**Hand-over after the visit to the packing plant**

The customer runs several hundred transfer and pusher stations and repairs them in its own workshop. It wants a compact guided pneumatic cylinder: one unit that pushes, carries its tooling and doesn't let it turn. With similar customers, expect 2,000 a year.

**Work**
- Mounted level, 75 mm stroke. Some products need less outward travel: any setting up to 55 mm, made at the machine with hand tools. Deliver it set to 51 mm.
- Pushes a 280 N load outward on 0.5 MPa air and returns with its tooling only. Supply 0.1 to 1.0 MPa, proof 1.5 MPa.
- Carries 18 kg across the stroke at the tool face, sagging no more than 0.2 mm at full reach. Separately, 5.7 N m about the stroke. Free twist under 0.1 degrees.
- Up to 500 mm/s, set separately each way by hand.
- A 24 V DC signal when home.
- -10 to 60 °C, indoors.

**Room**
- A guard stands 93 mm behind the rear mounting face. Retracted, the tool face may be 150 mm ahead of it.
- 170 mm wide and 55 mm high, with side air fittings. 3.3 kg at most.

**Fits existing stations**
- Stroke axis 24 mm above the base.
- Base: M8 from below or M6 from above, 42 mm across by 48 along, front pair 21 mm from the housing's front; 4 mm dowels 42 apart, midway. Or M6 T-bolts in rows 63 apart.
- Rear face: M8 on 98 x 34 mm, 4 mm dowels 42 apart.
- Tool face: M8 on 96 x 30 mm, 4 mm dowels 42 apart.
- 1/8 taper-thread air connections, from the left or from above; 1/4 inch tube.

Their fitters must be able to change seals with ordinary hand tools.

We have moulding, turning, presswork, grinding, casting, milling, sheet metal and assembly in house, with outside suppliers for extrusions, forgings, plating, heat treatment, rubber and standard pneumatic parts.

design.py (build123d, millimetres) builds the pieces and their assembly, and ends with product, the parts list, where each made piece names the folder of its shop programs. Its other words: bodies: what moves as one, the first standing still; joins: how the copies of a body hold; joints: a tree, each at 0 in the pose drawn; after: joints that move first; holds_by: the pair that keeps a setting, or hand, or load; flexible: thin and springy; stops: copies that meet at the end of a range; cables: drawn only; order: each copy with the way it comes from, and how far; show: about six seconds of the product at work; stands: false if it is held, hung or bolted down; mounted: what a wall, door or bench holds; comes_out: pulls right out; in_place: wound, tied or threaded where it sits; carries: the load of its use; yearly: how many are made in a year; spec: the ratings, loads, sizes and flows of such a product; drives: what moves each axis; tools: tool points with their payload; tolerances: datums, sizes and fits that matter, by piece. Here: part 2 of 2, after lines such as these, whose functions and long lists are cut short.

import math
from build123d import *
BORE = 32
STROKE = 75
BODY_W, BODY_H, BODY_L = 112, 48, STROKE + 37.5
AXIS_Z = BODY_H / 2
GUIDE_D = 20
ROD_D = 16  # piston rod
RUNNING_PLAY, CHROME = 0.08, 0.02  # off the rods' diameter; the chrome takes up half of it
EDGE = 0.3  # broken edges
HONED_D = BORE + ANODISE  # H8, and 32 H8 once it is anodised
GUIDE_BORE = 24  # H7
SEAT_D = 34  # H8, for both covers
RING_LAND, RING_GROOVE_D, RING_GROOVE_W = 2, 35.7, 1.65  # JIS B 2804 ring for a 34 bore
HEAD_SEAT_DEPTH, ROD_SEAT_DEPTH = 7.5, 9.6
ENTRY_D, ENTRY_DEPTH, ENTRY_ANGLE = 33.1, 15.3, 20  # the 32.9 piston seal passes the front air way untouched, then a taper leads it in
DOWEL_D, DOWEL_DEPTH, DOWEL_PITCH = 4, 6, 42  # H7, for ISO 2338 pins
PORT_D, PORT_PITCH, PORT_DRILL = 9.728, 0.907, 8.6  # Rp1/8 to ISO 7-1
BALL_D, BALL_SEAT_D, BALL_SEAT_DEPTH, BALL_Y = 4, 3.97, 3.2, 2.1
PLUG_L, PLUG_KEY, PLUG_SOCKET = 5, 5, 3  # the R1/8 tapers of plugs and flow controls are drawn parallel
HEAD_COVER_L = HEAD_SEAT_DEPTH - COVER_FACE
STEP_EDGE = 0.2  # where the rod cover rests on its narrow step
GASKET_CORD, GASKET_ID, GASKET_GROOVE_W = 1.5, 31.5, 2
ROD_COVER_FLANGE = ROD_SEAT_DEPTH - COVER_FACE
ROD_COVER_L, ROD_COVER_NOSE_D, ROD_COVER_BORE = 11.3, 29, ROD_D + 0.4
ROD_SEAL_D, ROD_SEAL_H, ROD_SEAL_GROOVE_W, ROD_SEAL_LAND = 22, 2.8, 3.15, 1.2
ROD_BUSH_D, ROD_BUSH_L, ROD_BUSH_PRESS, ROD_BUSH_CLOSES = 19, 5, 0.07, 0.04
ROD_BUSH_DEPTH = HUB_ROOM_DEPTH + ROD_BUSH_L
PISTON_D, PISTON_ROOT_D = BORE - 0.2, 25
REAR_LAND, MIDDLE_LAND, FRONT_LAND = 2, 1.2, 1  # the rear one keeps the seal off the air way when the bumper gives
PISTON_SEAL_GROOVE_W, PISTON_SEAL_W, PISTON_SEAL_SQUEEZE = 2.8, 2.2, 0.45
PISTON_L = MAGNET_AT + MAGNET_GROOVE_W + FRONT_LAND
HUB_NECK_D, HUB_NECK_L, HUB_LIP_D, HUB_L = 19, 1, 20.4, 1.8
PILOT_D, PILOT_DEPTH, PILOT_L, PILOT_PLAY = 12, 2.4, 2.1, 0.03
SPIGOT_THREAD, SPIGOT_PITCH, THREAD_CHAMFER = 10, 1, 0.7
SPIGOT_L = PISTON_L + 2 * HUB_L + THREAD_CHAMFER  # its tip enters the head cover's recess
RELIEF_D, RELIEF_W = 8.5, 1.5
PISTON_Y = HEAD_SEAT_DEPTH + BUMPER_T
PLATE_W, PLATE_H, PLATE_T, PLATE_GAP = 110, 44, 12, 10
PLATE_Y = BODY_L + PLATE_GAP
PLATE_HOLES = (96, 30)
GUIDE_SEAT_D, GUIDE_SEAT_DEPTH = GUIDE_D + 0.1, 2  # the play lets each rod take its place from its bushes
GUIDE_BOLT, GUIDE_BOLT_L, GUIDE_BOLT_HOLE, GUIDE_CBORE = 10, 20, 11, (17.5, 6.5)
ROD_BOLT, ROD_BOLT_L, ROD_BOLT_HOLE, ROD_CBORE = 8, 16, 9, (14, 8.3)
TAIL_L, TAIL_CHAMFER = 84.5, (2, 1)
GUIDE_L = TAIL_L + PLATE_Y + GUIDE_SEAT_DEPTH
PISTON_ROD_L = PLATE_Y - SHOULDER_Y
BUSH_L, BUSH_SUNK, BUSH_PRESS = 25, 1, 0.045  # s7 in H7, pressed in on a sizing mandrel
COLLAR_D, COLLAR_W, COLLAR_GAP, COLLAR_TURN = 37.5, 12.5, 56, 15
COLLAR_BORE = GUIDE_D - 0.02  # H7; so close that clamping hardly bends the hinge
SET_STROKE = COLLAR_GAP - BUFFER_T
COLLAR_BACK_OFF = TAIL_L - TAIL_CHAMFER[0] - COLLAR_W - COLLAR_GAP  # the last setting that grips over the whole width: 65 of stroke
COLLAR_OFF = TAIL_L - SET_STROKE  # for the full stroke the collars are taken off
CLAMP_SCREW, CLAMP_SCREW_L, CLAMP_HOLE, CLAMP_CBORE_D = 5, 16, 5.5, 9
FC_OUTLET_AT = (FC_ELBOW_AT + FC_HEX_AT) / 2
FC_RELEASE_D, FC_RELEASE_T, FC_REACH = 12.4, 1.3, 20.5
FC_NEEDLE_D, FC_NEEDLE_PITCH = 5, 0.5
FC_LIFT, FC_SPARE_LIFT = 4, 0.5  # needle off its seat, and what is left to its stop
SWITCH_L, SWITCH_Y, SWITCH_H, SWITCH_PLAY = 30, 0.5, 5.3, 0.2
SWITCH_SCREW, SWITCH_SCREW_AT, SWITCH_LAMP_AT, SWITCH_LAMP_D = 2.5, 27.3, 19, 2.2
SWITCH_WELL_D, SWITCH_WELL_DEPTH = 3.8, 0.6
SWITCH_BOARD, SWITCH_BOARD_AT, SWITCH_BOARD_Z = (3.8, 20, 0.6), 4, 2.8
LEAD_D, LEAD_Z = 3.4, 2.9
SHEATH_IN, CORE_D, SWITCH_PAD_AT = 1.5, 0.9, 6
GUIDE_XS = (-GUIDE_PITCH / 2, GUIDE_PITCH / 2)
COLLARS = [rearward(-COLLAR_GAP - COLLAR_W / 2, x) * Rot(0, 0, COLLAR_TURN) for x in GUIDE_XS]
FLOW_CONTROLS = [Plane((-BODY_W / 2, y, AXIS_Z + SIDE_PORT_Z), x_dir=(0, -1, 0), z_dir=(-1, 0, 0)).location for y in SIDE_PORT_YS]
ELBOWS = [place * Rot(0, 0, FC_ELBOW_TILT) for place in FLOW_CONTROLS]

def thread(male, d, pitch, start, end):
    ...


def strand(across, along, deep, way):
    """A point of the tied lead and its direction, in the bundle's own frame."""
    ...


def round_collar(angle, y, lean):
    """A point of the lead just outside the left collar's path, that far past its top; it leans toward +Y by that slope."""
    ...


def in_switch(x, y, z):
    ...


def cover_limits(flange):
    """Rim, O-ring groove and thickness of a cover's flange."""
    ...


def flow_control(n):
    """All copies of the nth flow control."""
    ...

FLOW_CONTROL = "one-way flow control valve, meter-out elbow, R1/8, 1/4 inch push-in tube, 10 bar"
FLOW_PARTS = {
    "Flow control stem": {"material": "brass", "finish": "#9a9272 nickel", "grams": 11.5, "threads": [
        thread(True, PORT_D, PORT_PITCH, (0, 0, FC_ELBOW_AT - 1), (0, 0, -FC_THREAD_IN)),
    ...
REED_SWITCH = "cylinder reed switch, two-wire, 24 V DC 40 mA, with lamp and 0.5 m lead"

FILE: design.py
SWITCH_PARTS = {
    "Switch case": {"material": "PBT-GF30", "finish": "#34363c plastic", "grams": 0.9, "threads": [
        thread(False, SWITCH_SCREW, 0.45, (0, SWITCH_SCREW_AT, SWITCH_PLAY + SWITCH_H - SWITCH_WELL_DEPTH), (0, SWITCH_SCREW_AT, SWITCH_PLAY))]},
    "Switch board": {"material": "FR4", "finish": "green plastic", "grams": 0.1},
    "Switch reed contact": {"material": "glass", "finish": "clear", "grams": 0.06},
    "Switch lamp": {"material": "PC", "finish": "#6a2a28 plastic", "grams": 0.01},
    "Switch set screw": {"material": "stainless steel 304", "finish": "stainless steel", "grams": 0.2, "threads": [
        thread(True, SWITCH_SCREW, 0.45, (0, SWITCH_SCREW_AT, SWITCH_H), (0, SWITCH_SCREW_AT, 0))]},
}
WORKING_MPA, HIGHEST_MPA, PROOF_MPA = 0.5, 1.0, 1.5
PISTON_AREA = math.pi * BORE ** 2 / 4
THRUST, LOAD_RATIO = round(PISTON_AREA * WORKING_MPA), 0.7
SIDE_LOAD, PLATE_TORQUE = 180, 5700  # N, and N mm about the stroke
TOOL_POINT = [0, PLATE_Y + PLATE_T, AXIS_Z]
CHAMBERS = [[0, HEAD_SEAT_DEPTH, AXIS_Z], [0, BODY_L / 2, AXIS_Z + (BORE + ROD_D) / 4]]
NEEDLE_SHUT, NEEDLE_OPEN = -360 * FC_LIFT / FC_NEEDLE_PITCH, 360 * FC_SPARE_LIFT / FC_NEEDLE_PITCH
NUT_FREE = NEEDLE_OPEN - NEEDLE_SHUT
SIDES, ENDS = list(enumerate(("left", "right"), 1)), list(enumerate(("rear", "front"), 1))
COLLARS_SET, COLLARS_BACK, COLLARS_OFF = ({f"{side} collar": way for _, side in SIDES} for way in (0, COLLAR_BACK_OFF, COLLAR_OFF))
TO_FRONT, TO_REAR, TO_LEFT, TO_TOP = [0, 1, 0], [0, -1, 0], [-1, 0, 0], [0, 0, 1]
CLAMP_WAY = [-math.cos(math.radians(COLLAR_TURN)), 0, -math.sin(math.radians(COLLAR_TURN))]
STRAND = LEAD_D / 2  # each of the four strands from the bundle's middle

product = {
    "name": "Compact guided pneumatic cylinder, 32 mm bore, 75 mm stroke",
    "yearly": 2000,
    "pieces": {
        "Body": {"folder": "body", "material": "aluminium 6063-T6", "finish": "#d5d4cb anodised"},
        "Plate": {"folder": "plate", "material": "mild steel S235", "finish": "nickel"},
        "Guide rod": {"folder": "guide_rod", "material": "steel C45", "finish": "hard chrome"},
        "Piston rod": {"folder": "piston_rod", "material": "steel C45", "finish": "hard chrome",
                       "threads": [thread(True, SPIGOT_THREAD, SPIGOT_PITCH, (0, 0, -PILOT_L - RELIEF_W), (0, 0, -SPIGOT_L))]},
        "Piston": {"folder": "piston", "material": "aluminium 6061-T6", "finish": "aluminium",
                   "threads": [thread(False, SPIGOT_THREAD, SPIGOT_PITCH, (0, 0, PISTON_L + HUB_L - PILOT_DEPTH), (0, 0, -HUB_L))]},
        "Head cover": {"folder": "head_cover", "material": "aluminium 6061-T6", "finish": "aluminium"},
        "Rod cover": {"folder": "rod_cover", "material": "aluminium 6061-T6", "finish": "aluminium"},
        "Rod bush": {"folder": "rod_bush", "material": "phosphor bronze", "finish": "bronze"},
        "Bumper": {"folder": "bumper", "material": "TPU", "finish": "#d9b45a plastic"},
        "Stop collar": {"folder": "stop_collar", "material": "free-cutting steel 11SMnPb30", "finish": "blackened steel"},
        "Collar buffer": {"folder": "collar_buffer", "material": "TPU", "finish": "#2b2b2e plastic"},
        "Guide bush": {"bought": "sintered bronze bush 20 x 24 x 25, ISO 2795", "material": "sintered bronze", "finish": "#4d4330 bronze", "grams": 23},
        "Retaining ring": {"bought": "bore circlip JIS B 2804 34 x 1.5, groove 35.7 x 1.65", "material": "spring steel", "finish": "blackened steel", "grams": 3.4},
        "Cover gasket": {"bought": f"ORING {GASKET_ID}x{GASKET_CORD}", "material": "rubber NBR"},
        "Rod seal": {"bought": "pneumatic rod seal 16 x 22 x 2.8, NBR u-cup, 16 bar", "material": "rubber NBR", "finish": "black rubber", "grams": 0.5},
        "Piston seal": {"bought": "pneumatic piston seal 32 x 25 x 2.2, NBR, double-acting, 16 bar", "material": "rubber NBR", "finish": "black rubber", "grams": 0.9},
        "Magnet": {"bought": "split piston magnet ring 31 x 25 x 2.8, rubber-bonded ferrite, magnetised along", "material": "rubber NBR", "finish": "#4a3f3a rubber", "grams": 2.7},
        "Passage ball": {"bought": f"BALL {BALL_D}"},
        "Port plug": {"bought": "flush taper screw plug R1/8 x 5, hexagon socket 5, with thread sealant", "material": "mild steel S235", "finish": "nickel", "grams": 2.3,
                      "threads": [thread(True, PORT_D, PORT_PITCH, (0, 0, 0), (0, 0, -PLUG_L))]},
        "Piston rod bolt with thread lock": {"bought": f"ISO4762 M{ROD_BOLT}x{ROD_BOLT_L}", "finish": "nickel"},
        "Guide rod bolt with thread lock": {"bought": "low head socket cap screw DIN 7984 M10x20, class 10.9", "material": "alloy steel 42CrMo4", "finish": "nickel", "grams": 20,
                                            "threads": [thread(True, GUIDE_BOLT, 1.5, (0, 0, 0), (0, 0, -GUIDE_BOLT_L))]},
        "Collar screw": {"bought": f"ISO4762 M{CLAMP_SCREW}x{CLAMP_SCREW_L} 12.9", "finish": "blackened steel"},
        **{name: {"bought": FLOW_CONTROL, **part} for name, part in FLOW_PARTS.items()},
        **{name: {"bought": REED_SWITCH, **part} for name, part in SWITCH_PARTS.items()},
        "Cable tie": {"bought": "cable tie 2.5 x 100, nylon, 80 N", "material": "PA6", "finish": "#dfdcae plastic", "grams": 0.3, "flexible": True},
    },
    "bodies": {
        "frame": ["Body-1"],
        "slide": ["Piston-1", "Piston seal-1", "Magnet-1", "Bumper-1", "Bumper-2", "Piston rod-1", "Plate-1", "Piston rod bolt with thread lock-1",
                  "Guide rod-1", "Guide rod-2", "Guide rod bolt with thread lock-1", "Guide rod bolt with thread lock-2"],
        **{f"{side} collar": [f"Stop collar-{n}", f"Collar screw-{n}", f"Collar buffer-{n}"] for n, side in SIDES},
        **{f"{end} needle": [f"Flow control needle-{n}", f"Flow control needle seal-{n}"] for n, end in ENDS},
        **{f"{end} lock nut": [f"Flow control lock nut-{n}"] for n, end in ENDS},
        **{f"{end} elbow": [f"Flow control {part}-{n}" for part in ("elbow", "collet", "release ring", "tube seal")] for n, end in ENDS},
        "switch": [f"{name}-1" for name in SWITCH_PARTS],
    },
    "joins": [
        *[[f"Guide bush-{n}", "Body-1", "press"] for n in (1, 2, 3, 4)],
        ["Passage ball-1", "Body-1", "press"],
        ["Rod bush-1", "Rod cover-1", "press"],
        ["Piston-1", "Piston rod-1", "glue"],  # screwed home at 12 N m; anaerobic adhesive locks the thread and seals it between the chambers
        *[[f"Retaining ring-{n}", "Body-1", "snap"] for n in (1, 2)],
        *[[f"Bumper-{n}", "Piston-1", "snap"] for n in (1, 2)],
        *[[f"Collar buffer-{n}", f"Stop collar-{n}", "glue"] for n in (1, 2)],  # urethane adhesive; every blow presses the joint
        *[[f"Flow control {inner}-{n}", f"Flow control {outer}-{n}", "press"] for inner, outer in (("collet", "elbow"), ("seat", "stem")) for n in (1, 2)],
    ],
    "joints": [
        {"name": "stroke", "type": "slide", "on": "frame", "moves": "slide", "at": [0, PISTON_Y, AXIS_Z], "axis": TO_FRONT, "range": [0, STROKE], "after": COLLARS_OFF},
        *[{"name": f"{side} collar", "type": "slide", "on": "slide", "moves": f"{side} collar", "at": list(COLLARS[n - 1].position), "axis": TO_REAR,
           "range": [-SET_STROKE, COLLAR_OFF], "comes_out": True, "holds_by": [f"Stop collar-{n}", f"Guide rod-{n}"]} for n, side in SIDES],
        *[{"name": f"{end} needle", "type": "screw", "on": "frame", "moves": f"{end} needle", "at": list(FLOW_CONTROLS[n - 1].position), "axis": TO_LEFT,
           "pitch": FC_NEEDLE_PITCH, "range": [NEEDLE_SHUT, NEEDLE_OPEN], "after": {f"{end} lock nut": NUT_FREE},
           "holds_by": [f"Flow control lock nut-{n}", f"Flow control stem-{n}"]} for n, end in ENDS],
        *[{"name": f"{end} lock nut", "type": "screw", "on": f"{end} needle", "moves": f"{end} lock nut", "at": list(FLOW_CONTROLS[n - 1].position), "axis": TO_LEFT,
           "pitch": FC_NEEDLE_PITCH, "range": [0, NUT_FREE]} for n, end in ENDS],
        *[{"name": f"{end} elbow", "type": "hinge", "on": "frame", "moves": f"{end} elbow", "at": list(FLOW_CONTROLS[n - 1].position), "axis": TO_LEFT,
           "holds_by": [f"Flow control swivel seal-{n}", f"Flow control elbow-{n}"]} for n, end in ENDS],
        # The switch can be locked anywhere in this range, and also fits the three other grooves
        {"name": "switch", "type": "slide", "on": "frame", "moves": "switch", "at": in_switch(0, 0, 0), "axis": TO_REAR,
         "range": [SWITCH_Y + SWITCH_L - BODY_L, SWITCH_Y + SWITCH_SCREW_AT - SWITCH_SCREW], "comes_out": True, "holds_by": ["Switch set screw-1", "Body-1"]},
    ],
    # Bumpers and buffers are urethane of 85 Shore A, about 30 MPa as squeezed. Load and speed trade off, as on every cylinder without air cushions:
    # the allowable kinetic energy is 0.4 J a stroke, which is the 1.8 kg slide with 1.4 kg at 500 mm/s, or with the whole payload at 200 mm/s.
    # The two buffers (4.8 kN/mm) then pass 2.9 kN at 1 MPa to collars that grip 7.6 kN, at 9 N m on each screw.
    # The whole payload at 500 mm/s, 2.5 J, wears the urethane but still ends on it: the buffers give 1.2 and pass 6 kN, so the collars stay set;
    # a bumper (2.9 kN/mm, stiffening) gives about 1.4 of its 1.7 and passes under 8 kN to a ring groove that bears 14 kN.
    "stops": [
        {"joint": "stroke", "at": 0, "between": ["Bumper-1", "Head cover-1"]},
        {"joint": "stroke", "at": STROKE, "between": ["Bumper-2", "Rod cover-1"]},
        *[{"joint": f"{side} collar", "at": -SET_STROKE, "between": [f"Collar buffer-{n}", "Body-1"]} for n, side in SIDES],
        *[{"joint": f"{end} needle", "at": NEEDLE_SHUT, "between": [f"Flow control needle-{n}", f"Flow control seat-{n}"]} for n, end in ENDS],
    ],
    # Rated is 402 N at 0.5 MPa and peak twice that, both outward; back it gives three quarters of each
    "drives": [{"joint": "stroke", "by": ["Body-1", "Piston-1"], "rated": THRUST, "peak": round(PISTON_AREA * HIGHEST_MPA), "speed": 500, "brake": False}],
    # The payload hangs across the guides; pushed or lifted along the stroke, 280 N is the working load.
    "tools": [{"on": "Plate-1", "at": TOOL_POINT, "payload_kg": SIDE_LOAD / 10}],
    # Air: 0.1 to 1.0 MPa from the host's 5/2 valve, one 1/4 inch tube to each flow control; its dump valve is the emergency stop.
    # The gaps at plate and collars pinch, and are guarded by the host.
    # 24 V DC, 5 to 40 mA from the host's input: brown core, reed contact, lamp with resistor, blue core, both cores in the one lead.
    # The lead is cut to 0.35 m and tied; it has no plug, and is fixed to the host when it is wired.
    "cables": [
        {"d": LEAD_D, "finish": "#cfcb8a plastic", "through": [
            ["switch", in_switch(0, SHEATH_IN, LEAD_Z), TO_REAR],
            ["frame", in_switch(0, -1, LEAD_Z), TO_REAR],
            ["frame", [4, -24, 43], [-5, -8, 0]],
            ["frame", [-15, -48, 44], [-8, -7, 1]],
            round_collar(0, -60, -0.1),
            round_collar(45, -52, 0.9),
            strand(STRAND, 0, -STRAND, (0, 1, 0)),
            ["frame", [-73, -46, 2], [2, 9, -1]],
            ["frame", [-62, -22, 9], [2, 3, 8]],
            strand(STRAND, 0, STRAND, (0, 1, 0)),
            strand(-4, 16, 12, (0, -1, 3)),
            strand(-STRAND, 0, STRAND, (0, -1, 0)),
            strand(-3, -18, 5, (0, 0, -1)),
            strand(-STRAND, 0, -STRAND, (0, 1, 0)),
            ["frame", [-83, -87, STRAND], [-3, -8, -4]]]},
        *[{"d": CORE_D, "finish": f"{colour} plastic", "through": [  # its two cores, onto the board's pads
            ["switch", in_switch(side * CORE_D, SWITCH_PAD_AT, SWITCH_BOARD_Z + SWITCH_BOARD[2] + CORE_D / 2), TO_REAR],
            ["switch", in_switch(side * CORE_D * 0.6, 0, LEAD_Z), TO_REAR]]} for side, colour in ((-1, "brown"), (1, "blue"))],
    ],
    "order": [
        {"put": ["Body-1"]},
        {"put": ["Passage ball-1"], "from": TO_REAR, "travel": 10},
        {"put": ["Guide bush-1", "Guide bush-2"], "from": TO_REAR, "travel": 30},
        {"put": ["Guide bush-3", "Guide bush-4"], "from": TO_FRONT, "travel": 30},
        {"put": ["Port plug-1", "Port plug-2"], "from": TO_TOP, "travel": 10},
        {"group": "head cover", "steps": [{"put": ["Head cover-1"]}, {"put": ["Cover gasket-1"], "from": TO_FRONT, "travel": 10}]},
        {"put": ["@head cover"], "from": TO_REAR, "travel": 15},
        {"put": ["Retaining ring-1"], "from": TO_REAR, "travel": 10},
        {"group": "piston", "steps": [
            {"put": ["Piston rod-1"]},
            {"put": ["Piston-1"], "from": TO_REAR, "travel": 20},
            {"put": ["Magnet-1"], "from": TO_FRONT, "travel": 110},
            {"put": ["Piston seal-1"], "from": TO_REAR, "travel": 10},
            {"put": ["Bumper-1"], "from": TO_REAR, "travel": 10},
            {"put": ["Bumper-2"], "from": TO_FRONT, "travel": 110}]},
        {"put": ["@piston"], "from": TO_FRONT, "travel": 110},  # bore, seals and rods take 3 g of grease
        {"group": "rod cover", "steps": [
            {"put": ["Rod cover-1"]},
            {"put": ["Rod bush-1"], "from": TO_REAR, "travel": 10},
            {"put": ["Rod seal-1"], "from": TO_FRONT, "travel": 10},
            {"put": ["Cover gasket-2"], "from": TO_REAR, "travel": 15}]},
        {"put": ["@rod cover"], "from": TO_FRONT, "travel": 30},
        {"put": ["Retaining ring-2"], "from": TO_FRONT, "travel": 20},
        {"put": ["Guide rod-1", "Guide rod-2"], "from": TO_FRONT, "travel": 215},
        {"put": ["Plate-1"], "from": TO_FRONT, "travel": 10},
        # The bolts are tightened with the slide at home and each rod held by its flats, so that the bushes set the rods' pitch.
        {"put": ["Guide rod bolt with thread lock-1", "Guide rod bolt with thread lock-2"], "from": TO_FRONT, "travel": 30},
        {"put": ["Piston rod bolt with thread lock-1"], "from": TO_FRONT, "travel": 30},
        *[step for n, side in SIDES for step in (
            {"group": f"{side} collar", "steps": [
                {"put": [f"Stop collar-{n}"]},
                {"put": [f"Collar buffer-{n}"], "from": TO_FRONT, "travel": 10},  # centred on a mandrel
                {"put": [f"Collar screw-{n}"], "from": CLAMP_WAY, "travel": 25}]},
            {"put": [f"@{side} collar"], "from": TO_REAR, "travel": 40})],
        *[{"put": flow_control(n), "from": TO_LEFT, "travel": 15} for n, _ in ENDS],  # with thread sealant
        {"put": [f"{name}-1" for name in SWITCH_PARTS], "from": TO_REAR, "travel": 35},
        {"put": ["Cable tie-1"], "in_place": "tied"},
    ],
    "show": [
        {"move": {"stroke": SET_STROKE}, "seconds": 1.1},
        {"move": {"stroke": 0}, "seconds": 1.1},
        {"move": COLLARS_BACK, "seconds": 0.7},
        {"move": {"stroke": SET_STROKE + COLLAR_BACK_OFF}, "seconds": 1.3},
        {"move": {"stroke": 0}, "seconds": 1.3},
        {"move": COLLARS_SET, "seconds": 0.7},
    ],
    "carries": [{"on": ["Plate-1"], "newtons": SIDE_LOAD}],
    # A ring groove is placed by its inner flank, and is as wide as its cutter, +0.14/0.
    # Room for the ring: 1.7 between outer flank and cover, less 0.13 for flank, step and cover, against a ring of 1.56 at most.
    # An O-ring is squeezed by 14 to 18% in its anodised seat.
    "tolerances": {
        "Body": {"general": "ISO 2768-mK", "datums": [[DOWEL_PITCH / 2, 0, -AXIS_Z / 2], *[[x + GUIDE_BORE / 2, BUSH_L / 2, 0] for x in GUIDE_XS]], "features": [
            {"at": [HONED_D / 2, BODY_L / 2, 0], "d": HONED_D, "size": "H8", "ra": 0.2},  # as honed
            {"at": [ENTRY_D / 2, BODY_L - ROD_SEAT_DEPTH - 1, 0], "d": ENTRY_D, "size": "H10"},
            *[feature for end, way, depth in ((0, 1, HEAD_SEAT_DEPTH), (BODY_L, -1, ROD_SEAT_DEPTH)) for feature in (
                {"at": [SEAT_D / 2, end + way * (depth - 1), 0], "d": SEAT_D, "size": "H8", "ra": 0.8},
                {"at": [SEAT_D / 2 - STEP_EDGE, end + way * depth, 0], "place": 0.05},
                {"at": [RING_GROOVE_D / 2, end + way * (RING_LAND + RING_GROOVE_W / 2), 0], "d": RING_GROOVE_D, "size": "H12"},
                {"at": [RING_GROOVE_D / 2 - EDGE, end + way * (RING_LAND + RING_GROOVE_W), 0], "place": 0.05})],
            *[{"at": [x, BODY_L / 2, 0], "d": GUIDE_BORE, "size": "H7", "position": 0.02, "ra": 0.8} for x in GUIDE_XS],
            *[{"at": [side * DOWEL_PITCH / 2, DOWEL_DEPTH / 2, 0], "d": DOWEL_D, "size": "H7", "position": 0.04} for side in (-1, 1)]]},
        "Plate": {"general": "ISO 2768-mK", "features": [
            *[{"at": [x, 0, GUIDE_SEAT_DEPTH / 2], "d": GUIDE_SEAT_D, "size": "H8", "position": 0.04} for x in GUIDE_XS],
            *[{"at": [side * DOWEL_PITCH / 2, 0, PLATE_T - DOWEL_DEPTH / 2], "d": DOWEL_D, "size": "H7", "position": 0.04} for side in (-1, 1)]]},
        "Head cover": {"general": "ISO 2768-fH", "features": cover_limits(HEAD_COVER_L)},
        "Rod cover": {"general": "ISO 2768-fH", "features": [
            *cover_limits(ROD_COVER_FLANGE),
            {"at": [0, 0, ROD_COVER_L - ROD_BUSH_DEPTH + ROD_BUSH_L / 2], "d": ROD_BUSH_D, "size": "H7"},
            {"at": [0, 0, ROD_SEAL_LAND + ROD_SEAL_GROOVE_W / 2], "d": ROD_SEAL_D, "size": "H9", "ra": 1.6}]},
        "Rod bush": {"general": "ISO 2768-fH", "features": [
            {"at": [0, 0, ROD_BUSH_L / 2], "d": ROD_BUSH_D + ROD_BUSH_PRESS, "size": "h7"},
            {"at": [0, 0, ROD_BUSH_L / 2], "d": ROD_D + ROD_BUSH_CLOSES, "size": "H7", "ra": 0.8}]},
        "Piston": {"general": "ISO 2768-fH", "features": [
            {"at": [0, 0, REAR_LAND / 2], "d": PISTON_D, "size": "h9"},
            {"at": [0, 0, REAR_LAND + PISTON_SEAL_GROOVE_W / 2], "d": PISTON_ROOT_D, "size": "h9", "ra": 1.6},
            {"at": [0, 0, PISTON_L + HUB_L - PILOT_DEPTH / 2], "d": PILOT_D, "size": "H7"}]},
        "Stop collar": {"features": [{"at": [0, 0, 0], "d": COLLAR_BORE, "size": "H7"}]},
        # The rods are drawn and toleranced as ground; the chrome then adds 0.04
        "Piston rod": {"features": [{"at": [0, 0, PISTON_ROD_L / 2], "d": ROD_D - RUNNING_PLAY, "size": "h6", "ra": 0.2},
                                    {"at": [0, 0, -PILOT_L / 2], "d": PILOT_D - PILOT_PLAY, "size": "h7"}]},
        # The tapped end is ground square to the diameter, within 0.003.
        "Guide rod": {"features": [{"at": [0, 0, GUIDE_L / 2], "d": GUIDE_D - RUNNING_PLAY, "size": "h6", "ra": 0.2}]},
    },
    "stands": False,
    "mounted": ["Body-1"],
    "spec": {
        "grams": 2900,
        "size": [PLATE_Y + PLATE_T + TAIL_L, None, None],
        "volts": 24,
        "mates": [["Body-1", "G1/8"], ["Body-1", "M8"], ["Plate-1", "M8"]],  # G1/8 stands for Rp1/8, of the same form and pitch
        "loads": [
            {"in": "Body-1", "bar": 10 * PROOF_MPA},
            {"on": "Plate-1", "newtons": SIDE_LOAD, "way": [0, 0, -1], "at": TOOL_POINT},
            {"on": "Plate-1", "newtons": round(PLATE_TORQUE / (PLATE_HOLES[0] / 2)), "way": [0, 0, -1], "at": [PLATE_HOLES[0] / 2, *TOOL_POINT[1:]]},
            {"on": "Plate-1", "newtons": round(PISTON_AREA * HIGHEST_MPA), "way": TO_REAR, "at": TOOL_POINT}],
        "work": [{"drive": "stroke", "by": "fluid", "out": "stroke", "travel": STROKE, "newtons": round(LOAD_RATIO * THRUST), "rated": THRUST}],
        # Each needle meters and shuts its chamber's exhaust; supply air takes the same way back, past the check seal, at any setting.
        "flows": [{"of": "air", "bar": 10 * HIGHEST_MPA, "in": CHAMBERS[n - 1], "out": list((ELBOWS[n - 1] * Pos(FC_REACH - 1, 0, FC_OUTLET_AT)).position),
                   "open": {f"{end} needle": 0}, "shut": {f"{end} needle": NEEDLE_SHUT}} for n, end in ENDS],
        "celsius": [-10, 60],
    },
}
